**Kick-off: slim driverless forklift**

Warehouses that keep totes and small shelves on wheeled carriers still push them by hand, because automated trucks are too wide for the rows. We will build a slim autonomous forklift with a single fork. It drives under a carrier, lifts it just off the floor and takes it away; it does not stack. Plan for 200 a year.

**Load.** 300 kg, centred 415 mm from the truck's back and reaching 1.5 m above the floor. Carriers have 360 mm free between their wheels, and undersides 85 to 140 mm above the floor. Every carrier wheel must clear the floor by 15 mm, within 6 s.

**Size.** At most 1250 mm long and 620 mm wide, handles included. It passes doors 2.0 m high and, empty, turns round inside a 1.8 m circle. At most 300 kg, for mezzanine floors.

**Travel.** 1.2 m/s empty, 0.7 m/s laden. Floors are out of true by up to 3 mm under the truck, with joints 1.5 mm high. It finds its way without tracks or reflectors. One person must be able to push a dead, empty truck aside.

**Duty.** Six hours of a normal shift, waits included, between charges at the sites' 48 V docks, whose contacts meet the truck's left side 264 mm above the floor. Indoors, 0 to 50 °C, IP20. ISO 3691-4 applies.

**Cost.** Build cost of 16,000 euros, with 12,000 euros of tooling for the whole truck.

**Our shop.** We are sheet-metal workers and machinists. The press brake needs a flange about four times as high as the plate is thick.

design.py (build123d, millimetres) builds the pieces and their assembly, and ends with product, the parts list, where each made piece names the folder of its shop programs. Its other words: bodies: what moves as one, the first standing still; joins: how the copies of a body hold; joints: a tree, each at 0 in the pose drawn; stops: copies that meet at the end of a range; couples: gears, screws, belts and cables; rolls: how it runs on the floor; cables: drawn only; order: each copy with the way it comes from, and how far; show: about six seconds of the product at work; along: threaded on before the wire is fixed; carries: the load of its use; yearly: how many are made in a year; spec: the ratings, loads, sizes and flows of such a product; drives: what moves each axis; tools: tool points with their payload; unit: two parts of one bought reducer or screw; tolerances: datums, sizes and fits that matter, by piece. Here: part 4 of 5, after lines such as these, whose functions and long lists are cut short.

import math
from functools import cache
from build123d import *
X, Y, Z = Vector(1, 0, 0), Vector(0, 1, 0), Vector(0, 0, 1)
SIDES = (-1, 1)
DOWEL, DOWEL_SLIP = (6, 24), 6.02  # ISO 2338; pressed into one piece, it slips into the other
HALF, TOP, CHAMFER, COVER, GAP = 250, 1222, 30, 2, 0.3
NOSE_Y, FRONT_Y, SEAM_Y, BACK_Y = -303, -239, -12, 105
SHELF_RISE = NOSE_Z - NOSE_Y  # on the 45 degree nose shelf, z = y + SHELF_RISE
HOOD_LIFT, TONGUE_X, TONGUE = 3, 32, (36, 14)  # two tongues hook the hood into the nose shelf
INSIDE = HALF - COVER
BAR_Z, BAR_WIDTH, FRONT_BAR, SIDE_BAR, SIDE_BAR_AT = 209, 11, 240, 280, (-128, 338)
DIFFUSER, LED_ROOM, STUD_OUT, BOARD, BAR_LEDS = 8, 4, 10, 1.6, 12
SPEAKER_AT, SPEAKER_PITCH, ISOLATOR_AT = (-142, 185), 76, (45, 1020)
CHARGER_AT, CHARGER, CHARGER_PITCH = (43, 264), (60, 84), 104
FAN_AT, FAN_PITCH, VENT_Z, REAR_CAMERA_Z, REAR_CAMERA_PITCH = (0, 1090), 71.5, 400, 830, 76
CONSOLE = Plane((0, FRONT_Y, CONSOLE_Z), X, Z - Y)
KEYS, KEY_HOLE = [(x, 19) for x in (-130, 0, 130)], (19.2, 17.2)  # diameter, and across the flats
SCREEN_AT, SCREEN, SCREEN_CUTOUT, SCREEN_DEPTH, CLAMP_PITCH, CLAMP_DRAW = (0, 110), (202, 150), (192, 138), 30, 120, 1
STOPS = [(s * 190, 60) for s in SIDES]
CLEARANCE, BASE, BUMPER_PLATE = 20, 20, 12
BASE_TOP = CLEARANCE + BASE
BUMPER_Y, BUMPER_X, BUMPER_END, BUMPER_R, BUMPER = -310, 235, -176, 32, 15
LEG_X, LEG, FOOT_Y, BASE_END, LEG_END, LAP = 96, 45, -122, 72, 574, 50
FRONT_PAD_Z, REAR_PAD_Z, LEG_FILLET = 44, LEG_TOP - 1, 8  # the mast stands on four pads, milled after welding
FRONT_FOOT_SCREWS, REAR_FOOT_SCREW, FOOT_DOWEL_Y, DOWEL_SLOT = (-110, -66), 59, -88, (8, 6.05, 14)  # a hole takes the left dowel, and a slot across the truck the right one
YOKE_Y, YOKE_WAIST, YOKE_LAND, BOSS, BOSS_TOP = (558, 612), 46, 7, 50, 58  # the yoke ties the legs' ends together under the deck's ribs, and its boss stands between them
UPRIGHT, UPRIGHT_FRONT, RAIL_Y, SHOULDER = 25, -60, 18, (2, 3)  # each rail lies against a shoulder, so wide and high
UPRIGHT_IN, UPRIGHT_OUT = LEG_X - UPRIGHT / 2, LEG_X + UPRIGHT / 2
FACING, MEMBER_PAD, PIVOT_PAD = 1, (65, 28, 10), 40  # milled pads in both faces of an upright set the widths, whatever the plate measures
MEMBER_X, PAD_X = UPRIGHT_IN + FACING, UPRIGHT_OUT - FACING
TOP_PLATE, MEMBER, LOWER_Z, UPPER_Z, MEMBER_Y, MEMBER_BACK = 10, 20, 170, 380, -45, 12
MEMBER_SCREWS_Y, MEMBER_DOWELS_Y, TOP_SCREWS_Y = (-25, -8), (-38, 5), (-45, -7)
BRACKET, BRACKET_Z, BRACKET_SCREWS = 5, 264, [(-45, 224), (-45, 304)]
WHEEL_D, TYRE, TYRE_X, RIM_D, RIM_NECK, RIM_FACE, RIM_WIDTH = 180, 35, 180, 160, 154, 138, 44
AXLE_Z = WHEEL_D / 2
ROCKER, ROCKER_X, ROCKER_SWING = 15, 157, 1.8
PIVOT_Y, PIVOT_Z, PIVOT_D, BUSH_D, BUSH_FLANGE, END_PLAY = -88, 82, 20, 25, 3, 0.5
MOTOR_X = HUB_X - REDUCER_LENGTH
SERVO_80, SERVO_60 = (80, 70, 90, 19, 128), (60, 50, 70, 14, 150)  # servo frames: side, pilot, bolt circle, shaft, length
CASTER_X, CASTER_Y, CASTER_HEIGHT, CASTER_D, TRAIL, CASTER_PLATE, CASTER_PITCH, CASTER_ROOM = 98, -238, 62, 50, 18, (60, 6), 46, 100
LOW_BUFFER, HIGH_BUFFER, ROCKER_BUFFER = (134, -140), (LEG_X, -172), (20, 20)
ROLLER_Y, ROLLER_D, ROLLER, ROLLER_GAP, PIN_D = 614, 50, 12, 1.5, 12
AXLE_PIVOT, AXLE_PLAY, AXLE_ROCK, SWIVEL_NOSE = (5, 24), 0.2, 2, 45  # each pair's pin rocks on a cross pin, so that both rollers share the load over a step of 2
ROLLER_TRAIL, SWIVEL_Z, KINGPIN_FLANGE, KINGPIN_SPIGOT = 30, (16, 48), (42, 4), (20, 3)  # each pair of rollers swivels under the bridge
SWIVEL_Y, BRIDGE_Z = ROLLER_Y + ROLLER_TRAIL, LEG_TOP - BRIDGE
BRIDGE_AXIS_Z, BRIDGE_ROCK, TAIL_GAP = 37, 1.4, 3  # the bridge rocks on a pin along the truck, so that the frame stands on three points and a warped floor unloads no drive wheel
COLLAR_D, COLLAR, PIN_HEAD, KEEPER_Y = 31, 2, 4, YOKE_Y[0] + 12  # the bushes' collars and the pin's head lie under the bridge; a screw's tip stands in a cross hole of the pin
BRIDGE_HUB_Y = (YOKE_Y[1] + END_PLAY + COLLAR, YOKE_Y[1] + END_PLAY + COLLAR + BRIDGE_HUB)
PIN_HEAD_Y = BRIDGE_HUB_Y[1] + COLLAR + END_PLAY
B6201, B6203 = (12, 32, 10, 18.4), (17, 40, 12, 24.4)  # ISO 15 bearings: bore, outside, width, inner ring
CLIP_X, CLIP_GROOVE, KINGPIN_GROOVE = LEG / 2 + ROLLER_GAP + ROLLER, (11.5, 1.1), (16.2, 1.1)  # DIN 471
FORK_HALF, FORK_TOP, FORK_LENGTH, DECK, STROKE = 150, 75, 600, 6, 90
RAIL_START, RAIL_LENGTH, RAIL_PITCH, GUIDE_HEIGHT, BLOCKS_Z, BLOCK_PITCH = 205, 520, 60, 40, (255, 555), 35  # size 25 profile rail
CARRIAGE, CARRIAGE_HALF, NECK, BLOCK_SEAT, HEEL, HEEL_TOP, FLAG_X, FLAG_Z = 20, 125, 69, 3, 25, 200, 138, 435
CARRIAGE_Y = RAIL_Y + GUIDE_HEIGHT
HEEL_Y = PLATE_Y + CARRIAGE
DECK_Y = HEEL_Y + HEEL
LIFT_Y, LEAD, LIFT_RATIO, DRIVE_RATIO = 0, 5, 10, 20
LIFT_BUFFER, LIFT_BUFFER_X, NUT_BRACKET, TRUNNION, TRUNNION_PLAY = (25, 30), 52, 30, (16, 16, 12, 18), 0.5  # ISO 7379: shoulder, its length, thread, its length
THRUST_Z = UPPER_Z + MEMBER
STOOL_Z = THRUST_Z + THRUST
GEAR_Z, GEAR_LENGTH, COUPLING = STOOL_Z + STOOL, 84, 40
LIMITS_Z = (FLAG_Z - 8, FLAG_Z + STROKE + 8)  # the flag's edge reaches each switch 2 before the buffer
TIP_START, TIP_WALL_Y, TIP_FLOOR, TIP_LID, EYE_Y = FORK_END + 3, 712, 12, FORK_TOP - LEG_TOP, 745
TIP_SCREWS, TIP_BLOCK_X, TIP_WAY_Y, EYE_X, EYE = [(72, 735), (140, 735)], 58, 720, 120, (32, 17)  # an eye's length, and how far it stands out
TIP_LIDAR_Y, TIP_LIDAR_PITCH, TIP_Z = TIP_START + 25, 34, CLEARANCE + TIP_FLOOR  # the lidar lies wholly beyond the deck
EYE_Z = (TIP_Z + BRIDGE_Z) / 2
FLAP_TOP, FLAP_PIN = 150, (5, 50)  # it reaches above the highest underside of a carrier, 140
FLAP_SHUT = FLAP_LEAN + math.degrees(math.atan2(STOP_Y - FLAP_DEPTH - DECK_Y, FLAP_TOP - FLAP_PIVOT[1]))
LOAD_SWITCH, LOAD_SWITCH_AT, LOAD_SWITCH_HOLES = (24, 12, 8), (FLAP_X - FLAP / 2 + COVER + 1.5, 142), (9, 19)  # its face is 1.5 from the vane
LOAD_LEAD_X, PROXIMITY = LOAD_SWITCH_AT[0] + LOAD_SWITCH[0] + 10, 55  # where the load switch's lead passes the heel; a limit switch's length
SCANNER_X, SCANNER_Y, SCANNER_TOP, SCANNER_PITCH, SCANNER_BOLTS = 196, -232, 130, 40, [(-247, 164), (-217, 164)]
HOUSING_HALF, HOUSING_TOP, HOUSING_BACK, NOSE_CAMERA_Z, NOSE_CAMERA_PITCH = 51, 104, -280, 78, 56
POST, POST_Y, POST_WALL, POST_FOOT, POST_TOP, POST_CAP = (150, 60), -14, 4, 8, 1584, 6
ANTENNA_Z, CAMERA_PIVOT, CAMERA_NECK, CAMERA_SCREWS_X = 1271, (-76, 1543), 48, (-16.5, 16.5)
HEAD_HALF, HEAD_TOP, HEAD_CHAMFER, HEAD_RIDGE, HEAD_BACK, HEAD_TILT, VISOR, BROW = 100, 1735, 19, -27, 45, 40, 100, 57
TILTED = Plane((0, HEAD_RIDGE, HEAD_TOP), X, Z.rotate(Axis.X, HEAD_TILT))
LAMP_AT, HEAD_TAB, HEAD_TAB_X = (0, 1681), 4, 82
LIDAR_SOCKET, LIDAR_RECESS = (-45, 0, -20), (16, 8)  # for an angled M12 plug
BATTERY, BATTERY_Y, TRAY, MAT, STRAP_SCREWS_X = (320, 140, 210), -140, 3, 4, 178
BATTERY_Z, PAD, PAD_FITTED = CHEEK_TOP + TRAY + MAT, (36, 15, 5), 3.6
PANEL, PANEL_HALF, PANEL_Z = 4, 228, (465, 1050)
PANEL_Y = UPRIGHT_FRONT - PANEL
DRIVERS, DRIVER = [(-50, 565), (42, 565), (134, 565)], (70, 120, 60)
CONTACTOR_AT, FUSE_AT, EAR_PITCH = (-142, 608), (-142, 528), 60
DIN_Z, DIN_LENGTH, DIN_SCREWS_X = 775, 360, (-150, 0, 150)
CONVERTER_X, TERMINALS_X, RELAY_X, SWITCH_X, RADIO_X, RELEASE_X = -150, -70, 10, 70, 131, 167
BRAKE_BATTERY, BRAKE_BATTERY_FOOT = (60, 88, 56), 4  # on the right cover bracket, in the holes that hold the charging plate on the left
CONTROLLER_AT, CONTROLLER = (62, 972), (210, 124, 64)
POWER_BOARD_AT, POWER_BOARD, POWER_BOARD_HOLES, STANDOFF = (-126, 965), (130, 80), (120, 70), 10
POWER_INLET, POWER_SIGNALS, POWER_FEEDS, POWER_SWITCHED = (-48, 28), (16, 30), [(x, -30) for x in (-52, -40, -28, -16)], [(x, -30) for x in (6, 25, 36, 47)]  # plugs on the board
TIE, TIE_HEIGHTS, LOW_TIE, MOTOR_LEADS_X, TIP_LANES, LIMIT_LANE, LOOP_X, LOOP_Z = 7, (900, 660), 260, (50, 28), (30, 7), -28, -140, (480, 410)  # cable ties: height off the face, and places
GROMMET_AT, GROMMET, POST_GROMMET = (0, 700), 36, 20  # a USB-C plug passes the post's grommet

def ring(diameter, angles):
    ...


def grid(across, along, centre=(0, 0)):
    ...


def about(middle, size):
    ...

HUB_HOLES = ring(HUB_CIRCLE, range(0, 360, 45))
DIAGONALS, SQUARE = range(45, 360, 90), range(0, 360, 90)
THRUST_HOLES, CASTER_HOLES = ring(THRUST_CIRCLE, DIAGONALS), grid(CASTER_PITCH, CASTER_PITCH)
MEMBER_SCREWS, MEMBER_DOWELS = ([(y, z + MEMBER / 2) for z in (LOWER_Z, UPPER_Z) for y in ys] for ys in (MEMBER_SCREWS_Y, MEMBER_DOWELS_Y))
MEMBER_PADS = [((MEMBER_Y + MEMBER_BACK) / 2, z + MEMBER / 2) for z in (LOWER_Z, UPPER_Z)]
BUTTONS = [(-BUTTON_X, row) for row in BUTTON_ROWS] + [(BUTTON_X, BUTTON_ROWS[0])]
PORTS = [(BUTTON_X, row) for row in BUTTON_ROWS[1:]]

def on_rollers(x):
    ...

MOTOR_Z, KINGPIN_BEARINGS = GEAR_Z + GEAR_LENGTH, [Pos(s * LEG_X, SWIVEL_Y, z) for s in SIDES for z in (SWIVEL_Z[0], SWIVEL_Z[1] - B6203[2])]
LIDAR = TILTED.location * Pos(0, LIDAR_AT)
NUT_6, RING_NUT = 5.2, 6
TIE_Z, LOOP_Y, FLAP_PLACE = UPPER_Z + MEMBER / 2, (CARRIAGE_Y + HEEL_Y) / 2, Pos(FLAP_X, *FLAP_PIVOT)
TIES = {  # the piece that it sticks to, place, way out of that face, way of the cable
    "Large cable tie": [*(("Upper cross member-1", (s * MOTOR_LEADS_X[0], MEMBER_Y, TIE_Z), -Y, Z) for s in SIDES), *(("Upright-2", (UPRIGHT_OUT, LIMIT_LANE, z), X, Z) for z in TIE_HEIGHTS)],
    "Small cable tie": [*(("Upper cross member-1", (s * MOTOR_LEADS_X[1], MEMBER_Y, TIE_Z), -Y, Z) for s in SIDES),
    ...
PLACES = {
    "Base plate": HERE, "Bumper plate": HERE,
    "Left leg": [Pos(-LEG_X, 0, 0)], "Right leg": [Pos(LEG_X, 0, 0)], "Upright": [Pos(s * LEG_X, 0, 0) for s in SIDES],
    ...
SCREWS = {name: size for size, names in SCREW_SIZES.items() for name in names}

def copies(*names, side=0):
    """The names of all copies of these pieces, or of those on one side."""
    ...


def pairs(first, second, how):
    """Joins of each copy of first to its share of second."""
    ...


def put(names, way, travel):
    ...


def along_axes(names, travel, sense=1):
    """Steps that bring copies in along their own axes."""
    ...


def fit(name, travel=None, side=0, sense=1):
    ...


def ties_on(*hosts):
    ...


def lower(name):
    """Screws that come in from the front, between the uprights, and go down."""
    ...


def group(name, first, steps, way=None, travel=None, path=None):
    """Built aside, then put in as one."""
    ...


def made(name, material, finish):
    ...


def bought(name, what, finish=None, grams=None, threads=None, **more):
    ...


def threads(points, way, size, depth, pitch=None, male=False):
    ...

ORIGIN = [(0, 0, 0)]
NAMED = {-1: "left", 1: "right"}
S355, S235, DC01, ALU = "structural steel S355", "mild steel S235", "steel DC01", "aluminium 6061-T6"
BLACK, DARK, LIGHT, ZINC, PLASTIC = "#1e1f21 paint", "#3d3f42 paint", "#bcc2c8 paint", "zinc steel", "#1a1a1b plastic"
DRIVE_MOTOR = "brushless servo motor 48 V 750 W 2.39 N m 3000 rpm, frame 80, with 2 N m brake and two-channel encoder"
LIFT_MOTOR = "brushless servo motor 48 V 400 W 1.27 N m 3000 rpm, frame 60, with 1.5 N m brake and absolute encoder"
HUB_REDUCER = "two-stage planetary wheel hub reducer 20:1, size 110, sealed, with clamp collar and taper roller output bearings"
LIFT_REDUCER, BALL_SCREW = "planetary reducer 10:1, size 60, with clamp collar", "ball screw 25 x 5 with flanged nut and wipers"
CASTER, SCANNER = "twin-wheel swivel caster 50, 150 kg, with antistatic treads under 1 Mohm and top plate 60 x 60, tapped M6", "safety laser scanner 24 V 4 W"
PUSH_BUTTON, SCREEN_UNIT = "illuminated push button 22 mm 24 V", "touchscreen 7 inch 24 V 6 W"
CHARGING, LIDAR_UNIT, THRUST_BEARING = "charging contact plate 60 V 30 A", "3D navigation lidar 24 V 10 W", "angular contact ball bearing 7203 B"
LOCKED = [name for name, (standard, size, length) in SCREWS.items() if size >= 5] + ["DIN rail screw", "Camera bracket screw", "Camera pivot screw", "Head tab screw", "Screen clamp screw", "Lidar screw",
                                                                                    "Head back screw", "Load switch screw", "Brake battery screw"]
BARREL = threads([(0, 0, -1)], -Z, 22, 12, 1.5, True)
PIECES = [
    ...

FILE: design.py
    *(made(name, S235, ZINC) for name in ("Cover bracket", "Switch bracket", "Scanner bracket", "Battery tray", "Battery strap", "Screen clamp", "Nut bracket", "Flap hinge")),
    made("Caster arm", S235, "#5f6265 paint"), made("Load flap", DC01, BLACK),
    *(made(name, S235, BLACK) for name in ("Fork deck", "Tip floor", "Tip lid", "Tip block", "Conduit", "Heel shield", "Wheel rim", "Levelling plate", "Lidar seat")),
    *(made(name, "steel C45", "blackened steel") for name in ("Thrust housing", "Swivel block")),
    *(made(name, "alloy steel 42CrMo4", "blackened steel") for name in ("Pivot shaft", "Roller pin", "Kingpin", "Bridge pin")),
    *(made(name, "free-cutting steel 11SMnPb30", "blackened steel") for name in ("Shaft cap", "Kingpin spacer", "Roller core")),
    *(made(name, "phosphor bronze", "bronze") for name in ("Pivot bush", "Bridge bush")), made("Motor stool", ALU, "aluminium"),
    made("Drive tyre", "TPU", "#202020 rubber"), made("Roller tyre", "TPU", "#202020 rubber"), made("Battery mat", "rubber EPDM", "black rubber"),
    made("Camera housing", "PA12", "#2a2b2d plastic"), made("Electrical plate", S235, ZINC),
    *(made(name, "FR4", "green") for name in ("Power board", "Front LED board", "Side LED board")),
    *(made(name, "acrylic", "#19e6ff plastic") for name in ("Front diffuser", "Side diffuser")),
    *(made(name, DC01, DARK) for name in ("Nose cover", "Left side cover", "Right side cover", "Back cover", "Head saddle", "Head visor", "Head brow", "Head back", "Camera bracket")),
    *(made(name, S235, DARK) for name in ("Nose bracket", "Hood tab", "Head tab", "Post", "Post foot", "Post cap")), made("Skirt bar", S355, DARK),
    made("Hood", DC01, LIGHT), made("Console rest", S235, LIGHT), made("Console", DC01, "#1b1a19 paint"),
    *(bought(name, f"{standard} {'M' * (standard != 'TAPPING')}{size}x{length}{' with thread lock' * (name in LOCKED)}", ZINC if name == "Lidar screw" else "blackened steel") for name, (standard, size, length) in SCREWS.items()),
    *(bought(name, "ISO10511 M3") for name in ("Front bar nut", "Side bar nut", "Speaker nut")), bought("Levelling nut", "ISO4032 M6", "blackened steel"),
    *(bought(name, "STUD M3x16", DARK) for name in ("Front bar stud", "Side bar stud")), bought("Speaker stud", "STUD M3x10", DARK),
    *(bought(name, "CLINCH M5") for name in ("Cover clinch nut", "Tray clinch nut")), bought("Standoff", "STANDOFF M3x10"),
    *(bought(f"{name} {part}", what) for name, what in (("Roller bearing", "BEARING 6201"), ("Swivel bearing", "BEARING 6203")) for part in ("inner", "outer")),  # both with rubber seals and C3 clearance, greased for life
    bought("Thrust bearing inner", THRUST_BEARING, "steel", 22), bought("Thrust bearing outer", THRUST_BEARING, "steel", 43),
    *(bought(name, f"ISO2338 {d}x{length}") for name, (d, length) in (("Foot dowel", DOWEL), ("Member dowel", DOWEL), ("Axle pivot", AXLE_PIVOT), ("Flap pin", FLAP_PIN))),
    bought("Trunnion screw", "shoulder screw ISO 7379 16 x 16, M12, with thread lock", "blackened steel", 75, threads(ORIGIN, -Z, *TRUNNION[2:], male=True), material="alloy steel 42CrMo4"),
    *(bought(name, f"circlip DIN 471 {d} x 1", "blackened steel", grams, material="spring steel", flexible=True) for name, d, grams in (("Circlip", PIN_D, 0.5), ("Kingpin circlip", B6203[0], 0.8))),
    bought("Lock nut", "precision lock nut M17 x 1 with locking screw", "blackened steel", 35, threads(ORIGIN, Z, 17, 12, 1)),
    *(bought(name, f"rubber buffer {d} x {h} with M6 stud", "black rubber", grams, threads(ORIGIN, -Z, 6, 10, male=True), material="rubber NR") for name, (d, h), grams in (("Rocker buffer", ROCKER_BUFFER, 12), ("Lift buffer", LIFT_BUFFER, 24))),
    bought("Drive motor", DRIVE_MOTOR, BLACK, 2700), bought("Drive motor shaft", DRIVE_MOTOR, "steel", 700),
    bought("Hub reducer", HUB_REDUCER, "aluminium", 3200, threads([(*p, 0) for p in ring(SERVO_80[2], DIAGONALS)], Z, 5, 12)),
    bought("Hub reducer input", HUB_REDUCER, "steel", 140), bought("Hub reducer output", HUB_REDUCER, "steel", 700, threads([(*p, 0) for p in HUB_HOLES], -Z, 6, 14)),
    bought("Caster plate", CASTER, ZINC, 140, threads([(*p, CASTER_HEIGHT) for p in CASTER_HOLES], -Z, 6, CASTER_PLATE[1])), bought("Caster fork", CASTER, "#4a4c4e paint", 200), bought("Caster wheels", CASTER, "#4a4a4a rubber", 180),
    bought("Rail", "profile rail size 25, HGR25 x 520", "steel", 1670),
    bought("Guide block", "profile rail block size 25, HGH25CA, with wipers", "steel", 510, threads([(x, GUIDE_HEIGHT, z) for x, z in grid(BLOCK_PITCH, BLOCK_PITCH)], -Y, 6, 8)),
    bought("Ball screw", BALL_SCREW, "steel", 900, threads([(0, 0, STOOL_Z - 3)], Z, 17, 15, 1, True)), bought("Ball nut", BALL_SCREW, "steel", 380),
    bought("Coupling", "keyed clamp coupling 14 to 14, 40 N m", "aluminium", 130),
    bought("Lift reducer", LIFT_REDUCER, "aluminium", 800, threads([(*p, GEAR_LENGTH) for p in ring(SERVO_60[2], DIAGONALS)], -Z, 5, 12)),
    bought("Lift reducer output", LIFT_REDUCER, "steel", 150), bought("Lift reducer input", LIFT_REDUCER, "steel", 100),
    bought("Lift motor", LIFT_MOTOR, BLACK, 1500), bought("Lift motor shaft", LIFT_MOTOR, "steel", 350),
    bought("Limit switch", "inductive proximity sensor M12 24 V, 4 mm range", "nickel", 30, threads(ORIGIN, Z, 12, PROXIMITY, 1, True)),
    bought("Limit switch nut", "thin nut M12 x 1", "nickel", 4, threads(ORIGIN, Z, 12, 4, 1)),
    bought("Load switch", "inductive block sensor 24 x 12 x 8 in a metal case, 24 V, 3 mm range, flush", "nickel", 12),
    bought("Photoelectric sensor", "photoelectric sensor M8 24 V", "nickel", 12, threads(ORIGIN, Z, 8, EYE[0], 1, True)), bought("Sensor nut", "ISO4035 M8x1", "nickel"),
    bought("Tip lidar", "miniature 2D lidar 24 V 2 W", PLASTIC, 90, threads([(x, 0, 0) for x in about(0, TIP_LIDAR_PITCH)], Z, 5, 7)),
    bought("Safety scanner", SCANNER, PLASTIC, 520, threads([(*p, 0) for p in ring(SCANNER_PITCH * math.sqrt(2), SQUARE)], -Z, 5, 9)), bought("Scanner window", SCANNER, "#242322 plastic", 150),
    bought("Bumper edge", "self-adhesive safety edge 15 x 15, 24 V", "#333436 rubber", 130, material="rubber EPDM"),
    bought("Nose camera", "depth camera, USB 5 V 2 W", "#303133 plastic", 60),
    bought("Rear camera", "carrier depth camera, USB 5 V 2 W", PLASTIC, 80, threads([(x, 0, 0) for x in about(0, REAR_CAMERA_PITCH)], -Z, 4, 10)),
    bought("Post camera", "obstacle depth camera with a fixed lead and USB-C plug, 5 V 2 W", "#2c2d2e plastic", 150, [t for s in SIDES for t in threads([(s * CAMERA_NECK / 2, 0, 0)], X * -s, 4, 10)]),
    bought("Navigation lidar", LIDAR_UNIT, PLASTIC, 450), bought("Lidar window", LIDAR_UNIT, "#14597d plastic", 150),
    bought("Charging plate", CHARGING, PLASTIC, 110, threads([(0, s * 20, 3) for s in SIDES], -Z, 6, 14)), bought("Charging contact", CHARGING, "copper", 35, threads([(0, 0, 3)], -Z, 6, 12, male=True)),
    bought("Battery", "LiFePO4 battery pack 48 V 23 Ah with BMS protection, thermistor, two recessed grips and a switched, fused charge port", "#27406e paint", 14000),
    *(bought(name, "self-adhesive foam pad 36 x 15 x 5", "black rubber", 1, material="foam") for name in ("Strap pad", "Tray pad")),
    bought("Servo driver", "servo driver 48 V 20 A, 60 A peak, with safe torque off, CAN and a separately fed brake output", "#2b2d30 paint", 600),
    bought("Contactor", "DC contactor 48 V 100 A with precharge, coil 24 V", PLASTIC, 350), bought("Main fuse", "fuse 58 V 63 A in holder", PLASTIC, 80),
    bought("Controller", "AGV navigation and safety controller 24 V 20 W", "#8d9298 paint", 1600),
    bought("Converter", "DC-DC converter 48 V to 24 V 240 W", "aluminium", 570), bought("Terminal block", "distribution terminal block 48 V 80 A with fuses, 3 x 30 A and 10 A", "grey plastic", 220),
    bought("Safety relay", "two-channel safety relay 24 V with monitored instant and off-delayed contacts", "yellow plastic", 240), bought("Ethernet switch", "Ethernet switch, 8 ports, 24 V 4 W", "#33506e paint", 380),
    bought("WiFi client", "Wi-Fi client 24 V 5 W", "#5a5e63 paint", 350),
    bought("Release relay", "force-guided relay module 24 V 6 A, 2 make and 4 break contacts, with freewheel diodes", "grey plastic", 130),
    bought("Brake battery", "LiFePO4 buffer battery 24 V 1.2 Ah with its own charger, BMS protection, thermistor and 3 A fuse", "#27406e paint", 450),
    bought("DIN rail", f"DIN rail 35 x 7.5 x {DIN_LENGTH}", ZINC, 115), bought("Cable duct", "slotted cable duct 44 x 66", "grey plastic", 45),
    *(bought(name, f"cable grommet for a hole of {hole}", "black rubber", grams, material="rubber EPDM") for name, hole, grams in (("Grommet", GROMMET, 4), ("Post grommet", POST_GROMMET, 1))),
    *(bought(name, f"cable tie {length} x 3.6 on a self-adhesive mount", PLASTIC, 1) for name, length in zip(TIES, (140, 100))),
    bought("Speaker", "loudspeaker 8 ohm 5 W", PLASTIC, 90), bought("Fan", "fan 80 mm 24 V 2 W", PLASTIC, 80, threads([(*p, 0) for p in grid(FAN_PITCH, FAN_PITCH)], Z, 4, 25)),
    bought("Isolator", "rotary isolator switch 63 A", "grey plastic", 190, threads([(0, 0, -COVER)], -Z, 22, 15, 1.5)),
    bought("Isolator plate", "isolator shield 60 x 60", "#c9a227 plastic", 15), bought("Isolator handle", "isolator handle, red", "#b3221e plastic", 35, threads(ORIGIN, -Z, 22, 14, 1.5, True)),
    bought("Push button", PUSH_BUTTON, "#2e3032 plastic", 28, BARREL),
    *(bought(f"{colour} lens", PUSH_BUTTON, f"{shade} plastic", 2) for colour, shade in (("Blue", "#1f55b5"), ("Amber", "#e0bd62"), ("Green", "#2bdc82"), ("White", "#eceff1"))),
    bought("Network port", "RJ45 panel socket 22 mm", PLASTIC, 25, BARREL), bought("Port cap", "tethered dust cap", "black rubber", 4, material="rubber EPDM"),
    bought("USB port", "USB panel socket 22 mm with cap", PLASTIC, 20, BARREL),
    bought("Emergency stop button", "emergency stop button 22 mm, two contacts, 24 V", "#e01820 plastic", 40, BARREL),
    bought("Signal lamp", "dome signal lamp 50 mm, LED 24 V 1 W", "#35f884 plastic", 45, BARREL),
    bought("Ring nut", "ring nut M22 x 1.5", PLASTIC, 3, threads(ORIGIN, Z, 22, RING_NUT, 1.5)), bought("Lamp nut", "panel nut M22 x 1.5", PLASTIC, 3, threads(ORIGIN, Z, 22, RING_NUT, 1.5)),
    bought("Key switch", "key switch 19 mm 24 V with key", "chrome", 55, threads([(0, 0, -1)], -Z, 19, 14, 1, True)), bought("Key switch nut", "thin nut M19 x 1", "nickel", 5, threads(ORIGIN, Z, 19, 4, 1)),
    bought("Touchscreen", SCREEN_UNIT, "#29292a plastic", 520, threads([(x, 0, -SCREEN_DEPTH) for x in about(0, CLAMP_PITCH)], Z, 4, 10)), bought("Display", SCREEN_UNIT, "#101114 plastic", 60),
    bought("Antenna", "Wi-Fi elbow antenna with bulkhead stud", "#2b2c2e plastic", 25, threads(ORIGIN, -Z, 6, 8, male=True)), bought("Antenna nut", "ISO4035 M6", "nickel"),
]

WELDS = [("Bumper plate", "Base plate"), *((leg, tie) for leg in ("Left leg", "Right leg") for tie in ("Base plate", "Leg yoke")),
         ("Conduit", "Base plate"), ("Conduit", "Leg yoke"), ("Bridge hub", "Caster bridge"),
         ("Cover lug", "Top plate"), ("Carriage rib", "Carriage"), ("Fork deck", "Heel"), ("Deck rib", "Fork deck"), ("Deck rib", "Heel"), ("Gusset", "Heel"),  # MIG fillets
         ("Post foot", "Post"), ("Post cap", "Post"), ("Lidar seat", "Levelling plate"), ("Head visor", "Head saddle"), ("Head brow", "Head visor"), ("Head brow", "Head saddle"),
         ("Head tab", "Head saddle"), ("Nose bracket", "Nose cover"), ("Console rest", "Hood")]  # TIG, ground flush where they show
PRESSED = [("Pivot bush", "Caster arm"), ("Bridge bush", "Bridge hub"), ("Roller bearing outer", "Roller core"), ("Swivel bearing outer", "Swivel block"), ("Foot dowel", "Upright"), ("Axle pivot", "Swivel block"),
           ("Standoff", "Electrical plate"), ("Front bar stud", "Nose cover"), ("Speaker stud", "Right side cover"), ("Tray clinch nut", "Battery tray"), ("Port cap", "Network port")]
ON_DIN_RAIL = ("Converter", "Terminal block", "Safety relay", "Ethernet switch", "WiFi client", "Release relay")
JOINS = [
    *(join for pair in WELDS for join in pairs(*pair, "weld")),
    *(join for pair in PRESSED for join in pairs(*pair, "press")),
    *([copy, f"{NAMED[s].title()} side cover-1", how] for s in SIDES for name, how in (("Hood tab", "weld"), ("Skirt bar", "weld"), ("Side bar stud", "press"), ("Cover clinch nut", "press")) for copy in copies(name, side=s)),
    *([copy, f"{('Lower', 'Upper')[k // 2 % 2]} cross member-1", "press"] for k, copy in enumerate(copies("Member dowel"))), *pairs("Flap hinge", "Flap pin", "press"),  # the flap's pin is set with retaining compound
    *pairs("Drive tyre", "Wheel rim", "overmould"), *pairs("Roller tyre", "Roller core", "overmould"),
    *pairs("Hub reducer input", "Drive motor shaft", "clamp"), *pairs("Lift reducer input", "Lift motor shaft", "clamp"),
    *pairs("Coupling", "Ball screw", "clamp"), *pairs("Coupling", "Lift reducer output", "clamp"),
    *pairs("Circlip", "Roller pin", "snap"), *pairs("Kingpin circlip", "Kingpin", "snap"), *pairs("Grommet", "Electrical plate", "snap"), *pairs("Post grommet", "Post", "snap"),
    *pairs("Bumper edge", "Bumper plate", "glue"), *pairs("Strap pad", "Battery", "glue"), *pairs("Tray pad", "Battery tray", "glue"),
    *([copy, tie[0], "glue"] for name, ties in TIES.items() for copy, tie in zip(copies(name), ties)),
    *(join for name in ON_DIN_RAIL for join in pairs(name, "DIN rail", "snap")),
]

BODIES = {
    "frame": copies("Base plate"),
    "fork": copies("Carriage", "Carriage rib", "Guide block", "Block screw", "Nut bracket", "Trunnion screw", "Ball nut", "Ball nut screw", "Heel", "Heel screw", "Fork deck", "Deck rib", "Gusset",
                   "Heel shield", "Shield screw", "Flap hinge", "Flap hinge screw", "Flap pin", "Load switch", "Load switch screw") + ties_on("Carriage"),
    "load flap": copies("Load flap"),
    "bridge": copies("Caster bridge", "Bridge hub", "Bridge bush", "Kingpin", "Kingpin screw", "Kingpin circlip", "Kingpin spacer", "Swivel bearing inner",
                     "Tip block", "Photoelectric sensor", "Sensor nut", "Tip floor", "Tip lid", "Tip lid screw", "Tip lidar", "Tip lidar screw"),
    "lift screw": copies("Ball screw", "Thrust bearing inner", "Lock nut", "Coupling", "Lift reducer output"),
    "lift rotor": copies("Lift motor shaft", "Lift reducer input"),
    **{f"{NAMED[s]} {body}": copies(*names, side=s) for s in SIDES for body, names in {
        "rocker": ("Caster arm", "Pivot bush", "Rocker plate", "Rocker screw", "Hub reducer", "Hub reducer screw", "Drive motor", "Drive motor screw", "Caster plate", "Caster screw"),
        "wheel": ("Wheel rim", "Drive tyre", "Wheel screw", "Hub reducer output"), "rotor": ("Drive motor shaft", "Hub reducer input"),
        "caster": ("Caster fork",), "caster wheel": ("Caster wheels",),
        "fork caster": ("Swivel block", "Swivel bearing outer", "Axle pivot"), "roller axle": ("Roller pin", "Roller bearing inner", "Circlip")}.items()},
    **{f"roller {k}": [f"{name}-{k}" for name in ("Roller core", "Roller tyre", "Roller bearing outer")] for k in range(1, 5)},
}


def hinge(name, parent, at, axis, **more):
    return {"name": name, "type": "hinge", "on": parent, "moves": name, "at": list(at), "axis": list(axis), **more}


JOINTS = [
    {"name": "lift", "type": "slide", "on": "frame", "moves": "fork", "at": [0, CARRIAGE_Y, sum(BLOCKS_Z) / 2], "axis": list(Z), "range": [0, STROKE]},
    hinge("lift screw", "frame", (0, LIFT_Y, THRUST_Z), Z), hinge("lift rotor", "frame", (0, LIFT_Y, MOTOR_Z), Z),
    hinge("load flap", "fork", FLAP_PLACE.position, X, range=[0, round(FLAP_SHUT, 1)], holds_by="load"),
    hinge("bridge", "frame", (0, sum(BRIDGE_HUB_Y) / 2, BRIDGE_AXIS_Z), Y, range=[-BRIDGE_ROCK, BRIDGE_ROCK], holds_by="load"),  # the floor under the two fork casters sets it
    *(joint for s in SIDES for joint in (
        hinge(f"{NAMED[s]} rocker", "frame", (s * MOTOR_X, PIVOT_Y, PIVOT_Z), X, range=[-ROCKER_SWING, ROCKER_SWING], holds_by="load"),  # it swings freely, and the floor under wheel and caster sets it
        hinge(f"{NAMED[s]} wheel", f"{NAMED[s]} rocker", (s * (TYRE_X + TYRE / 2), 0, AXLE_Z), X),
        hinge(f"{NAMED[s]} rotor", f"{NAMED[s]} rocker", (s * MOTOR_X, 0, AXLE_Z), X),
        hinge(f"{NAMED[s]} caster", f"{NAMED[s]} rocker", (s * CASTER_X, CASTER_Y, CASTER_HEIGHT), Z),
        hinge(f"{NAMED[s]} caster wheel", f"{NAMED[s]} caster", (s * CASTER_X, CASTER_Y - TRAIL, CASTER_D / 2), X),
        hinge(f"{NAMED[s]} fork caster", "bridge", (s * LEG_X, SWIVEL_Y, sum(SWIVEL_Z) / 2), Z),
        hinge(f"{NAMED[s]} roller axle", f"{NAMED[s]} fork caster", (s * LEG_X, ROLLER_Y, ROLLER_D / 2), Y, range=[-AXLE_ROCK, AXLE_ROCK], holds_by="load"))),
    *(hinge(f"roller {k + 1}", f"{NAMED[SIDES[k // 2]]} roller axle", place.position, X) for k, place in enumerate(on_rollers(CLIP_X - ROLLER / 2))),
]


def roller_steps(k):
    way = PLACES["Roller core"][k - 1].z_axis.direction
    return [put([f"Circlip-{2 * k - 1}"], way, 20),
            *group(f"roller {k}", [f"Roller core-{k}"], [{"put": [f"Roller tyre-{k}"], "in_place": "poured"}, put([f"Roller bearing inner-{k}", f"Roller bearing outer-{k}"], way, 20)], way, 25),
            put([f"Circlip-{2 * k}"], way, 10)]


def swivel_steps(s):
    own, bearing = lambda *names: copies(*names, side=s), lambda k: [f"Swivel bearing {ring}-{k}" for ring in ("inner", "outer")]
    return [*group(f"{NAMED[s]} fork caster", own("Swivel block"), [
        put(bearing(2 + s), -Z, 20), put(own("Kingpin spacer"), Z, 25), put(bearing(3 + s), Z, 20), put(own("Kingpin"), Z, 45), put(own("Kingpin circlip"), -Z, 10),
        put(own("Roller pin"), -Z, 25), put(own("Axle pivot"), -Y, 30), *roller_steps(2 + s), *roller_steps(3 + s)], -Z, 60), *fit("Kingpin screw", side=s)]


def rocker_steps(s):
    out, own = X * s, lambda *names: copies(*names, side=s)
    return [*group(f"{NAMED[s]} rocker", own("Caster arm"), [put(own("Pivot bush"), -out, 70), put(own("Rocker plate"), out, 25), *fit("Rocker screw", side=s)], out, 200),
            *fit("Shaft cap", 15, s), *fit("Shaft cap screw", side=s), put(own("Caster plate", "Caster fork", "Caster wheels"), -Z, 70), *fit("Caster screw", side=s)]


def drive_steps(s):
    """Motor and reducer go in and come out as one, through the wheel arch."""
    out, own = X * s, lambda *names: copies(*names, side=s)
    return [*group(f"{NAMED[s]} drive", own("Hub reducer", "Hub reducer input", "Hub reducer output"), [put(own("Drive motor", "Drive motor shaft"), -out, 40), *fit("Drive motor screw", side=s)], out, 260),
            *fit("Hub reducer screw", side=s), *group(f"{NAMED[s]} wheel", own("Wheel rim"), [{"put": own("Drive tyre"), "in_place": "poured"}], out, 50), *fit("Wheel screw", side=s)]


def side_steps(s):
    out, own = X * s, lambda *names: copies(*names, side=s)
    fittings = [*fit("Speaker stud", 15, sense=-1), *fit("Speaker", 30), *fit("Speaker nut", 10)] if s > 0 else [*fit("Isolator", 30, sense=-1), *fit("Isolator plate", 20), *fit("Isolator handle", 30)]
    return [*group(f"{NAMED[s]} side", copies(f"{NAMED[s].title()} side cover"), [
        put(own("Hood tab", "Skirt bar"), -out, 20), put(own("Cover clinch nut"), -Y, 10), put(own("Side bar stud"), out, 20), put(own("Side diffuser"), -out, 25), put(own("Side LED board"), -out, 15),
        put(own("Side bar nut"), -out, 10), *fittings], path=[[3 * s, 0, 0], [0, 8, 0], [100 * s, 0, 0]]), *fit("Side cover screw", side=s)]


def scanner_steps(s):
    own = lambda *names: copies(*names, side=s)
    return group(f"{NAMED[s]} scanner", own("Safety scanner", "Scanner window"), [put(own("Scanner bracket"), Z, 20), *fit("Scanner screw", side=s)], X * s, 160)


OVER_LIP = [[0, 0, 30], [0, -260, 0]]
# Each weldment (chassis, bridge, top plate, carriage, fork, covers, post, head) is welded and coated as a whole before anything is fitted to it; in between, the flat chassis has its four pads
# and the pin's seat cut, the bridge its bore, and the carriage its blocks' seats. The cables are laid, and their ties drawn tight, before the cover that hides them goes on
ORDER = [
    {"put": copies("Base plate")}, put(copies("Bumper plate"), Z, 30), put(copies("Left leg", "Right leg"), Z, 50), put(copies("Leg yoke"), Z, 50), put(copies("Conduit"), Z, 50),
    *group("mast", copies("Upright", side=-1), [
        *(step for name, dowels in (("Lower", (1, 2, 5, 6)), ("Upper", (3, 4, 7, 8))) for step in group(f"{name.lower()} member", copies(f"{name} cross member"), along_axes([f"Member dowel-{k}" for k in dowels], 20), X, 20)),
        put(copies("Upright", side=1), X, 20), *fit("Member screw"), *group("top", copies("Top plate"), [put(copies("Cover lug"), -Z, 30)], Z, 30), *fit("Top plate screw"), *fit("Foot dowel", 20, sense=-1)], Z, 50),
    *fit("Front foot screw"), *fit("Rear foot screw"),
    *along_axes(ties_on("Upright", "Lower cross member", "Upper cross member", "Bumper plate"), 15),
    *group("bridge", copies("Caster bridge"), [put(copies("Bridge hub"), -Z, 30), *fit("Bridge bush", 45, sense=-1)], Z, 50), *fit("Bridge pin", 135), *fit("Keeper screw"),
    *(step for s in SIDES for step in swivel_steps(s)),
    *fit("Rocker buffer", 12), *fit("Pivot shaft", 360), *fit("Shaft set screw", 30),
    *(step for s in SIDES for step in rocker_steps(s) + drive_steps(s)),
    put(copies("Rail"), Y, 40), *fit("Rail screw"),
    *({"put": [f"Guide block-{k}" for k in pair], "path": [[0, 0, RAIL_START + RAIL_LENGTH + 50 - z], [0, 60, 0]]} for pair, z in zip(((1, 2), (3, 4)), BLOCKS_Z)),
    *fit("Lift buffer", 12),
    *group("carriage", copies("Carriage"), [
        put(copies("Carriage rib"), -Y, 30), *along_axes(ties_on("Carriage"), 15),
        *group("ball screw", copies("Ball screw", "Ball nut"), [put(copies("Nut bracket"), Z, 260), *fit("Ball nut screw")], -Y, 80), *fit("Trunnion screw", 40)], Y, 130), *fit("Block screw"),
    put(copies("Thrust housing"), Z, 80), lower("Thrust housing screw"), *(put([f"Thrust bearing inner-{k}", f"Thrust bearing outer-{k}"], Z, 70) for k in (1, 2)),
    put(copies("Lock nut"), Z, 50), put(copies("Motor stool"), Z, 50), put(copies("Coupling"), Z, 60),
    put(copies("Lift reducer", "Lift reducer input", "Lift reducer output"), Z, 40), lower("Lift reducer screw"),
    put(copies("Lift motor", "Lift motor shaft"), Z, 40), lower("Lift motor screw"),
    *group("limit switches", copies("Switch bracket"), [put(copies("Limit switch"), Y, 60), *fit("Limit switch nut", 45)], X, 60), *fit("Switch bracket screw"),
    *group("fork", copies("Fork deck"), [put(copies("Deck rib"), -Z, 60), put(copies("Heel"), -Y, 30), put(copies("Gusset"), Y, 30), put(copies("Flap hinge", "Load switch"), Y, 30),
                                         *fit("Flap hinge screw"), *fit("Load switch screw"), put(copies("Load flap"), Y, 40), *fit("Flap pin", 55, sense=-1)], path=[[0, 0, 20], [0, 50, 0], [0, 0, 150]]),
    *fit("Heel screw"), put(copies("Heel shield"), Y, 40), *fit("Shield screw"),
    *(step for s in SIDES for step in group(f"{NAMED[s]} eye", copies("Tip block", side=s), [*fit("Photoelectric sensor", 35, s, -1), *fit("Sensor nut", 25, s)], Y, 50)),
    *group("tip", copies("Tip floor"), [*fit("Tip lidar", 20), *fit("Tip lidar screw")], Y, 100), *fit("Tip lid", 20), *fit("Tip lid screw"),
    *(step for s in SIDES for step in scanner_steps(s)), *fit("Scanner bracket screw"), put(copies("Bumper edge"), -Y, 150),
    *group("nose camera", copies("Camera housing"), [put(copies("Nose camera"), Y, 20), *fit("Nose camera screw")], Z, 30), *fit("Camera housing screw"),
    *group("charging", ["Cover bracket-1"], [put(copies("Charging plate", "Charging contact"), X, 20), *fit("Charging plate screw")], -X, 40),
    *group("brake battery", ["Cover bracket-2"], [*fit("Brake battery", 20), *fit("Brake battery screw")], X, 40), *fit("Cover bracket screw"),
    *group("tray", copies("Battery tray"), [*fit("Tray clinch nut", 10), *fit("Tray pad", 20, sense=-1)], Z, 40), *fit("Tray screw"), *fit("Battery mat", 40),
    *group("electrics", copies("Electrical plate"), [
        *fit("Standoff", 15, sense=-1), *fit("Grommet", 10), *fit("Power board", 20), *fit("Board screw"), put(copies("Servo driver", "Contactor", "Main fuse", "Controller", "Cable duct", "DIN rail"), -Y, 80),
        *fit("Device screw"), *fit("DIN rail screw"), put(copies(*ON_DIN_RAIL), -Y, 30), *along_axes(ties_on("Electrical plate"), 15)], -Y, 200), *fit("Electrical plate screw"),
    *(step for s in SIDES for step in side_steps(s)),
    *group("console", copies("Console"), [
        *(put([f"Push button-{k + 1}", f"{colour} lens-1"], CONSOLE.z_dir, 50) for k, colour in enumerate(("Blue", "Amber", "Green", "White"))),
        put(copies("Network port", "USB port", "Key switch"), CONSOLE.z_dir, 40), *fit("Emergency stop button", 50), *fit("Ring nut", 50), *fit("Key switch nut", 35, sense=-1),
        put(copies("Touchscreen", "Display"), CONSOLE.z_dir, 40), *fit("Screen clamp", 40, sense=-1), *fit("Screen clamp screw")], Z, 200), *fit("Console screw"),
    *group("post", copies("Post"), [
        put(copies("Post foot"), -Z, 20), put(copies("Post cap"), Z, 20), *fit("Antenna", 15), *({"put": copies("Antenna nut", side=s), "path": [[-s * 45, 0, 0], [0, 0, -80]]} for s in SIDES),
        put(copies("Camera bracket"), -Y, 20), *fit("Camera bracket screw"), *fit("Post grommet", 15), *fit("Post camera", 50), *fit("Camera pivot screw"),
        *fit("Levelling screw"), put(copies("Levelling nut")[:3], Z, 35), put(copies("Levelling nut")[3:6], Z, 30),
        *group("lidar seat", copies("Levelling plate"), [put(copies("Lidar seat"), Z, 20)], Z, 30), put(copies("Levelling nut")[6:], Z, 20),
        *group("head", copies("Head saddle"), [put(copies("Head visor"), TILTED.z_dir, 30), put(copies("Head brow"), -TILTED.y_dir, 20), *fit("Head tab", 20, sense=-1),
                                               *fit("Signal lamp", 25), *({"put": copies("Lamp nut", side=s), "path": [[-s * 45, 0, 0], [0, 0, -110]]} for s in SIDES)], Z, 130),
        *fit("Head tab screw"), put(copies("Navigation lidar", "Lidar window"), TILTED.z_dir, 60), *fit("Lidar screw"), put(copies("Head back"), Y, 40), *fit("Head back screw")], Z, 30), *fit("Post screw"),
    *group("back", copies("Back cover"), [*fit("Fan", 30), *fit("Fan screw"), *fit("Rear camera", 30, sense=-1), *fit("Rear camera screw")], Y, 60), *fit("Back cover screw"),
    *group("battery", copies("Battery"), fit("Strap pad", 15, sense=-1), path=OVER_LIP), {"put": copies("Battery strap"), "path": OVER_LIP}, {"put": copies("Strap screw"), "path": OVER_LIP},
    *group("nose", copies("Nose cover"), [put(copies("Nose bracket"), Y, 60), *fit("Front bar stud", 20, sense=-1), *fit("Front diffuser", 25), *fit("Front LED board", 15, sense=-1), *fit("Front bar nut", 10)], -Y, 130),
    {"put": copies("Nose screw"), "path": [[0, 0, 140], [0, -120, 0]]},
    {"group": "hood", "steps": [{"put": copies("Hood")}, put(copies("Console rest"), Y, 30)]},  # its tongues go into the shelf, and it swings shut
    {"put": ["@hood"], "turn": {"at": [0, FRONT_Y, FRONT_Y + SHELF_RISE + HOOD_LIFT], "axis": list(X), "angle": 4}, "path": [[0, 0, 20], [0, -260, 0]]}, *fit("Hood screw"), *fit("Port cap", 25),
]


def to(x=None, y=None, z=None):
    """The next corner of a cable; what is left out stays as it was."""
    return x, y, z


def lead(d, start, *turns, finish="black rubber", body="frame"):
    """A cable of straights and round bends."""
    corners = [Vector(start)]
    for turn in turns:
        corners.append(Vector(*(old if new is None else new for old, new in zip(corners[-1], turn))))
    ways = [(b - a).normalized() for a, b in zip(corners, corners[1:])]
    points = [(corners[0], ways[0])]
    for corner, a, b in zip(corners[1:], ways, ways[1:]):
        radius, half = CABLE_BEND * d, math.radians(a.get_angle(b) / 2)
        setback, bulge = radius * math.tan(half), radius / math.cos(half) - radius
        points += [(corner - a * setback, a), (corner + (b - a).normalized() * bulge, (a + b).normalized()), (corner + b * setback, b)]
    points.append((corners[-1], ways[-1]))
    return {"d": d, "finish": finish, "through": [[body, [round(v, 2) for v in point], [round(v, 4) for v in way]] for point, way in points]}


def flexing(fixed, moving):
    """A cable that hangs free between its tie on the frame and its tie on a moving body."""
    return {**fixed, "through": fixed["through"] + moving["through"]}


def jumper(d, layer, start, channel, end, **more):
    """From plug strip to plug strip on the electrical plate, along a channel between the rows."""
    return lead(d, (start[0], LAYERS[layer], start[1]), to(z=channel), to(x=end[0]), to(z=end[1]), **more)


def board_plug(at, pins=2):
    return POWER_BOARD_AT[0] + at[0] + 1.25 * (pins - 1), PANEL_Y + PANEL - STANDOFF - BOARD, POWER_BOARD_AT[1] + at[1]


def behind(at, shift, depth, more):
    """The tail of a console device, and a point so much further in."""
    return [tuple(CONSOLE.from_local_coords((at[0] + shift, at[1], -d))) for d in (depth, depth + more)]


def bar_plug(side, end):
    shift = end * SIDE_BAR / BAR_LEDS * math.sqrt(0.5)
    return side * (INSIDE - DIFFUSER - BOARD), SIDE_BAR_AT[0] + shift, SIDE_BAR_AT[1] + shift


def motor_lead(d, side, x, finish):
    """Down behind the battery; below its tie it bows aside, for the rocker's swing."""
    return flexing(lead(d, (side * x, LAYERS[4], DRIVER_LOW), to(z=440), to(y=MEMBER_Y - TIE), to(z=360), to(x=side * (x + 18), z=280), to(z=265), finish=finish),
                   lead(d, (side * x, MEMBER_Y - TIE, AXLE_Z + 78), to(z=AXLE_Z + 46), to(y=-15), body=f"{NAMED[side]} rocker"))


def tip_way(side, shift, layer, height):
    """From the controller, down behind the electrical plate and in front of the cross members, into the conduit."""
    high, low = (side * lane + shift for lane in TIP_LANES)
    return (high, LAYERS[layer], CONTROLLER_HIGH), to(z=OVER_PANEL + 4), to(y=UPRIGHT_FRONT + TIE), to(z=560), to(low, MEMBER_Y - TIE, 470), to(z=height), to(y=200)


def tip_lead(d, way, x, z, *turns):
    """Out of the conduit and through the bridge's pin, where the rocking only twists it."""
    return flexing(lead(d, *way, to(x, 500, z), to(y=YOKE_Y[0])), lead(d, (x, PIN_HEAD_Y, z), *turns, body="bridge"))


def eye_lead(side):
    return tip_lead(3, (*tip_way(-1, 1.6 * side, 4, CLEARANCE + 6), to(x=side * 14, y=400)), side * 5, TIP_Z + 3,
                    to(y=PIN_HEAD_Y + PIN_HEAD + 6), to(side * 36, TIP_WAY_Y, EYE_Z), to(x=side * EYE_X), to(y=EYE_Y + EYE[1] - EYE[0]))


# Cable runs: layers in front of the electrical plate, and the heights of the plug strips
CABLE_BEND, LAYERS = 3.3, (-76, -85, -94, -103, -112, -119, -135, -142)
RED, ORANGE, GREEN, GREY = "#b3221e plastic", "#e8731a plastic", "#2f8f46 plastic", "grey plastic"
(DRIVER_LOW, DRIVER_HIGH), (CONTROLLER_LOW, CONTROLLER_HIGH) = about(DRIVERS[0][1], DRIVER[1]), about(CONTROLLER_AT[1], CONTROLLER[1])
(TERMINALS_LOW, TERMINALS_HIGH), (RELAY_LOW, RELAY_HIGH), DIN_HIGH = about(DIN_Z, 70), about(DIN_Z, 100), DIN_Z + 55
SOCKETS_Z, FUSE_LOW, CONTACTOR_HIGH, ISOLATOR_HIGH, STOP_LOW, OVER_PANEL = BATTERY_Z + BATTERY[2] + 12, FUSE_AT[1] - 22, CONTACTOR_AT[1] + 26, ISOLATOR_AT[1] + 32, TOP - 45, PANEL_Z[1] + 12
LIDAR_PLUG = (LIDAR * Pos(LIDAR_SOCKET) * Pos(LIDAR_RECESS[1], 0, 0)).position
BATTERY_CABLES = [
    lead(7, (-132, LAYERS[2], SOCKETS_Z), to(z=FUSE_LOW), finish=RED),
    lead(7, (-150, LAYERS[1], FUSE_LOW), to(z=480), to(x=-215), to(z=1080), to(y=32), to(z=ISOLATOR_HIGH), finish=RED),
    lead(7, (-201, 32, ISOLATOR_HIGH), to(z=1080), to(y=LAYERS[0]), to(z=858), to(x=-100), to(z=TERMINALS_HIGH), finish=RED),
    lead(7, (-144, LAYERS[4], SOCKETS_Z), to(z=450), to(x=-199), to(z=690), to(x=-100), to(z=TERMINALS_LOW)),
    lead(8, (BRACKET + 18 - INSIDE, *CHARGER_AT), to(x=-185), to(z=450), to(y=LAYERS[3]), to(x=-112), to(z=SOCKETS_Z)),
    jumper(5, 4, (-104, TERMINALS_HIGH), 850, (-145, DIN_HIGH)),
]
DRIVE_CABLES = [
    *(jumper(7, 2, (x, TERMINALS_LOW), z, (x - 48, CONTACTOR_HIGH), finish=RED) for x, z in ((-104, 700), (-84, 680))),
    lead(8, (DRIVERS[0][0], LAYERS[2], TERMINALS_LOW), to(z=DRIVER_HIGH)),
    *(jumper(8, layer, (-38, TERMINALS_LOW), 665, (x, DRIVER_HIGH)) for layer, (x, z) in zip((2, 1), DRIVERS[1:])),
    *(motor_lead(d, s, x, finish) for s in SIDES for d, x, finish in zip((9, 6), MOTOR_LEADS_X, (ORANGE, GREEN))),
    *(lead(d, (x, LAYERS[4], DRIVER_HIGH), to(z=GROMMET_AT[1] + rise), to(x=0), to(y=LIFT_Y - 42), finish=finish) for d, x, rise, finish in ((9, 112, -7, ORANGE), (6, 128, 7, GREEN))),
]
SUPPLY_CABLES = [
    lead(5, board_plug(POWER_INLET, 4), to(y=LAYERS[6]), to(z=DIN_HIGH)),
    *(lead(4, board_plug(plug), to(y=LAYERS[2]), to(z=z), to(x=x), to(z=CONTROLLER_LOW)) for plug, z, x in zip(POWER_FEEDS, (880, 890), (-22, -32))),
    lead(4, board_plug(POWER_FEEDS[2]), to(y=LAYERS[6]), to(z=870), to(x=56), to(z=DIN_HIGH)),
    jumper(3, 3, (50, DIN_HIGH), 845, (24, RELAY_HIGH)), jumper(3, 5, (90, DIN_HIGH), 845, (126, DIN_HIGH)),
    lead(4, board_plug(POWER_FEEDS[3]), to(y=LAYERS[1] - 1), to(z=885), to(x=-8), to(z=RELAY_HIGH)),
    lead(4, board_plug(POWER_SWITCHED[0], 4), to(y=LAYERS[3]), to(z=866), to(x=-220), to(z=400), to(-220, *bar_plug(-1, 1)[1:]), bar_plug(-1, 1)),
    *(lead(4, bar_plug(s, -1), to(x=s * 222), to(y=-265, z=BAR_Z), to(x=s * FRONT_BAR / BAR_LEDS), to(y=NOSE_Y + COVER + DIFFUSER + BOARD)) for s in SIDES),
    *(lead(3, board_plug(plug), to(y=LAYERS[3] - 3 * s), to(z=1100 - 5 * s), to(x=s * 20), to(y=-6), to(z=1300), to(x=s * 64, z=1500), to(z=LAMP_AT[1] - 4), to(x=s * (HEAD_HALF - 14))) for s, plug in zip(SIDES, POWER_SWITCHED[1:])),
    lead(3, board_plug(POWER_SWITCHED[3]), to(y=LAYERS[1]), to(z=FAN_AT[1]), to(y=90), to(x=-40)),
]
SAFETY_CABLES = [
    lead(5, (-4, -151, RELAY_HIGH), to(z=1076), to(x=-184), to(y=55), to(z=STOP_LOW), finish=GREY),
    lead(5, (STOPS[0][0], 65, STOP_LOW), to(z=1155), to(x=STOPS[1][0]), to(z=STOP_LOW), finish=GREY),
    jumper(3, 5, (-6, RELAY_LOW), 675, (CONTACTOR_AT[0], CONTACTOR_HIGH), finish=GREY),
    lead(6, (26, LAYERS[3], RELAY_LOW), to(z=DRIVER_HIGH), finish=GREY),
    lead(5, (RELAY_X, LAYERS[4], CONTROLLER_LOW), to(z=RELAY_HIGH), finish=GREY),
    *(lead(6, (x, LAYERS[5], CONTROLLER_LOW), to(z=882), to(x=s * 210), to(z=300), to(y=-160, z=210), to(z=112), to(y=SCANNER_Y + 48.8)) for s, x in zip(SIDES, (-10, 150))),
    lead(3, (155, LAYERS[3], CONTROLLER_LOW), to(z=882), to(x=194), to(z=320), to(y=BUMPER_END + TIE, z=210), to(z=BASE_TOP + BUMPER_PLATE / 2), to(x=BUMPER_X + 7), to(y=BUMPER_END - 4)),
]
RELEASE_CABLES = [
    lead(5, (218, CHARGER_AT[0], CHARGER_AT[1] + BRAKE_BATTERY[1] / 2), to(z=445), to(y=LAYERS[1]), to(z=690), to(x=RELEASE_X), to(z=RELAY_LOW)),
    lead(3, *behind(KEYS[2], 0, 32, 15), to(RELEASE_X, -153, 1010), to(z=RELAY_HIGH), finish=GREY),
    jumper(5, 6, (RELAY_X, RELAY_LOW), 700, (RELEASE_X, RELAY_LOW), finish=GREY),
    *(jumper(4, 5, (RELEASE_X + shift, RELAY_LOW), z, (x, DRIVER_HIGH), finish=GREY) for shift, z, (x, _) in zip((-3, 3), (660, 650), DRIVERS)),
]
BUS_CABLES = [
    lead(4, (103, LAYERS[2], CONTROLLER_LOW), to(z=DRIVER_HIGH), finish=GREY),
    *(jumper(5, 0, (a[0] + 24, DRIVER_HIGH), 645, (b[0] - 24, DRIVER_HIGH), finish=GREY) for a, b in zip(DRIVERS, DRIVERS[1:])),
    lead(4, (-74, LAYERS[2], DRIVER_LOW), to(z=480), to(x=-92, z=445), to(z=SOCKETS_Z), finish=GREY),
    lead(5, board_plug(POWER_SIGNALS, 8), to(y=LAYERS[2]), to(z=1055), to(x=-34), to(z=CONTROLLER_HIGH), finish=GREY),
    lead(5, (SWITCH_X, LAYERS[4], CONTROLLER_LOW), to(z=DIN_HIGH), finish=GREEN), jumper(5, 4, (88, DIN_HIGH), 850, (128, DIN_HIGH), finish=GREEN),
    *(lead(3, (s * (POST[0] / 2 - 8), POST_Y, ANTENNA_Z), to(x=s * 30), to(z=1083), to(y=y), to(x=RADIO_X - s * 8), to(z=DIN_HIGH)) for s, y in zip(SIDES, LAYERS[:5:-1])),
]
SENSOR_CABLES = [
    lead(6, (-10, LAYERS[0], CONTROLLER_HIGH), to(z=1070), to(y=-22), to(z=1300), to(x=-64, z=1500), to(z=1650), to(-67, LIDAR_PLUG.Y, LIDAR_PLUG.Z), to(x=LIDAR_PLUG.X)),
    lead(4, (0, LAYERS[0], CONTROLLER_HIGH), to(z=1070), to(y=-22), to(z=CAMERA_PIVOT[1]), to(y=CAMERA_PIVOT[0] + 12.7)),
    lead(4, (12, LAYERS[0], CONTROLLER_HIGH), to(z=OVER_PANEL), to(y=60), to(z=REAR_CAMERA_Z), to(y=BACK_Y - COVER - 22)),
    lead(4, (UPRIGHT_IN - TIE, LAYERS[1], CONTROLLER_HIGH), to(z=OVER_PANEL), to(y=MEMBER_Y - TIE), to(z=160), to(y=-235), to(x=0), to(z=NOSE_CAMERA_Z), to(y=HOUSING_BACK + 22)),
    *(lead(4, (148 + 4 * s, LAYERS[0], CONTROLLER_HIGH), to(z=OVER_PANEL), to(y=LIMIT_LANE), to(z=1030), to(x=UPRIGHT_OUT + TIE + 2.1 * s, z=940), to(z=630 + 8 * s), to(FLAG_X, LIMIT_LANE - 10 * s, 575), to(z=z), to(y=CARRIAGE_Y - 2 - PROXIMITY))
      for s, z in zip((1, -1), LIMITS_Z)),
    tip_lead(6, tip_way(1, 0, 3, TIP_Z + 2.5), 0, TIP_Z + 2.5, to(y=TIP_LIDAR_Y - 24)),
    *(eye_lead(s) for s in SIDES),
    flexing(lead(3, (-22, LAYERS[4], CONTROLLER_HIGH), to(z=OVER_PANEL + 10), to(x=LOOP_X), to(y=UPRIGHT_FRONT + TIE), to(z=LOOP_Z[0] - TIE)),
            lead(3, (-CARRIAGE_HALF - TIE, CARRIAGE_Y, LOOP_Z[1]), to(y=HEEL_Y + 10), to(z=380), to(y=LOOP_Y, z=320), to(z=200), to(LOAD_LEAD_X, CARRIAGE_Y, 170), to(z=LOAD_SWITCH_AT[1]),
                 to(y=DECK_Y + LOAD_SWITCH[2] / 2), to(x=LOAD_SWITCH_AT[0] + LOAD_SWITCH[0]), body="fork")),
]
CONSOLE_CABLES = [
    *(lead(3, *behind(a, shift, depth, 12), *behind(b, -shift, depth, 12)[::-1]) for row, shift, depth in ((BUTTONS[:3], -5, 40), (KEYS[:2], 4, 32)) for a, b in zip(row, row[1:])),
    *(lead(4, *behind(at, 0, depth, more), to(x=x), to(z=CONTROLLER_HIGH)) for at, depth, more, x in ((BUTTONS[1], 40, 22, 44), (PORTS[0], 28, 25, 84))),
    lead(3, *behind(BUTTONS[3], 0, 40, 15), to(x=120), to(y=LAYERS[2], z=1120), to(z=CONTROLLER_HIGH)),
    lead(4, *behind(PORTS[1], 0, 28, 25), to(x=156), to(y=LAYERS[5]), to(z=CONTROLLER_HIGH)),
    lead(4, *behind(KEYS[1], 4, 32, 15), to(20, LAYERS[5], OVER_PANEL), to(z=CONTROLLER_HIGH)),
    lead(5, *behind((60, 70), 0, SCREEN_DEPTH, 32), to(y=LAYERS[5]), to(z=CONTROLLER_HIGH)),
    lead(3, (155, LAYERS[4], CONTROLLER_LOW), to(z=892), to(x=202), to(z=240), to(202, *SPEAKER_AT), to(x=INSIDE - 24)),
]


def dowel_places(points, diameter, position=0.03):
    return [{"at": list(p), "d": diameter, "size": "H7", "position": position} for p in points]


# Each pair of dowel holes is reamed in one clamping
END_DOWELS = dowel_places([(s * (MEMBER_X - DOWEL[0]), y, MEMBER / 2) for s in SIDES for y in MEMBER_DOWELS_Y], DOWEL[0])
UPRIGHT_DATUMS = [[FACING - UPRIGHT / 2, *MEMBER_PADS[0]], [0, RAIL_Y, RAIL_START + RAIL_LENGTH / 2 + RAIL_PITCH / 2], [0, (FOOT_DOWEL_Y + FRONT_FOOT_SCREWS[1]) / 2, FRONT_PAD_Z]]  # pad, rail seat, foot
UPRIGHT_FITS = [*dowel_places([(0, *p) for p in MEMBER_DOWELS], DOWEL_SLIP, 0.04), *dowel_places([(0, FOOT_DOWEL_Y, FRONT_PAD_Z + DOWEL[0])], DOWEL[0], 0.2),
                *({"at": [s * (UPRIGHT / 2 - FACING), *centre], "place": 0.05} for s in SIDES for centre in MEMBER_PADS)]

product = {
    "name": "Autonomous single-fork forklift AGV, 300 kg",
    "yearly": 200,
    "pieces": {name: entry for piece in PIECES for name, entry in piece.items()},
    "bodies": BODIES,
    "joins": JOINS,
    "joints": JOINTS,

    "stops": [{"joint": "lift", "at": 0, "between": ["Carriage rib-1", "Lift buffer-1"]}, {"joint": "lift", "at": STROKE, "between": ["Carriage rib-1", "Lift buffer-3"]},
              {"joint": "load flap", "at": 0, "between": ["Load flap-1", "Fork deck-1"]}, {"joint": "load flap", "at": round(FLAP_SHUT, 1), "between": ["Load flap-1", "Heel-1"]},
              *({"joint": f"{NAMED[s]} rocker", "at": at, "between": [f"Caster arm-{k}", f"Rocker buffer-{k + high}"]} for k, s in enumerate(SIDES, 1) for at, high in ((ROCKER_SWING, 0), (-ROCKER_SWING, 2))),
              *({"joint": "bridge", "at": s * BRIDGE_ROCK, "between": ["Caster bridge-1", f"{NAMED[s].title()} leg-1"]} for s in SIDES),
              *({"joint": f"{NAMED[s]} roller axle", "at": t * AXLE_ROCK, "between": [f"Roller pin-{k}", f"Swivel block-{k}"]} for k, s in enumerate(SIDES, 1) for t in SIDES)],
    "couples": [{"follows": "lift screw", "drive": "lift", "ratio": -360 / LEAD, "between": ["Ball screw-1", "Ball nut-1"], "unit": True},
                {"follows": "lift rotor", "drive": "lift screw", "ratio": LIFT_RATIO, "between": ["Lift reducer input-1", "Lift reducer output-1"], "unit": True},
                *({"follows": f"{NAMED[s]} rotor", "drive": f"{NAMED[s]} wheel", "ratio": DRIVE_RATIO, "between": [f"Hub reducer input-{k}", f"Hub reducer output-{k}"], "unit": True} for k, s in enumerate(SIDES, 1))],
    # The lift's driver is limited to 4 A lasting and 5 A peak, so that a stall spares fork and buffers.
    # Empty, it runs at 1.4 m/s, and the wheels' drivers start and stop with 30 N m at most, 2.3 m/s2, so that the rollers stay down.
    # Laden, which is whenever the fork is off its lower limit switch or the load switch is on, the safety controller holds it to 0.8 m/s by both encoder channels.
    # It then stops at 1.2 m/s2, in 0.67 s and 270 mm: 680 N of the 1560 N that stay on the drive tyres, a friction of 0.44.
    "drives": [{"joint": "lift", "by": ["Lift motor-1", "Lift motor shaft-1"], "rated": 5000, "peak": 6000, "speed": 20, "brake": True},
               *({"joint": f"{NAMED[s]} wheel", "by": [f"Drive motor-{k}", f"Drive motor shaft-{k}"], "rated": 45, "peak": 110, "speed": 890, "brake": True} for k, s in enumerate(SIDES, 1))],
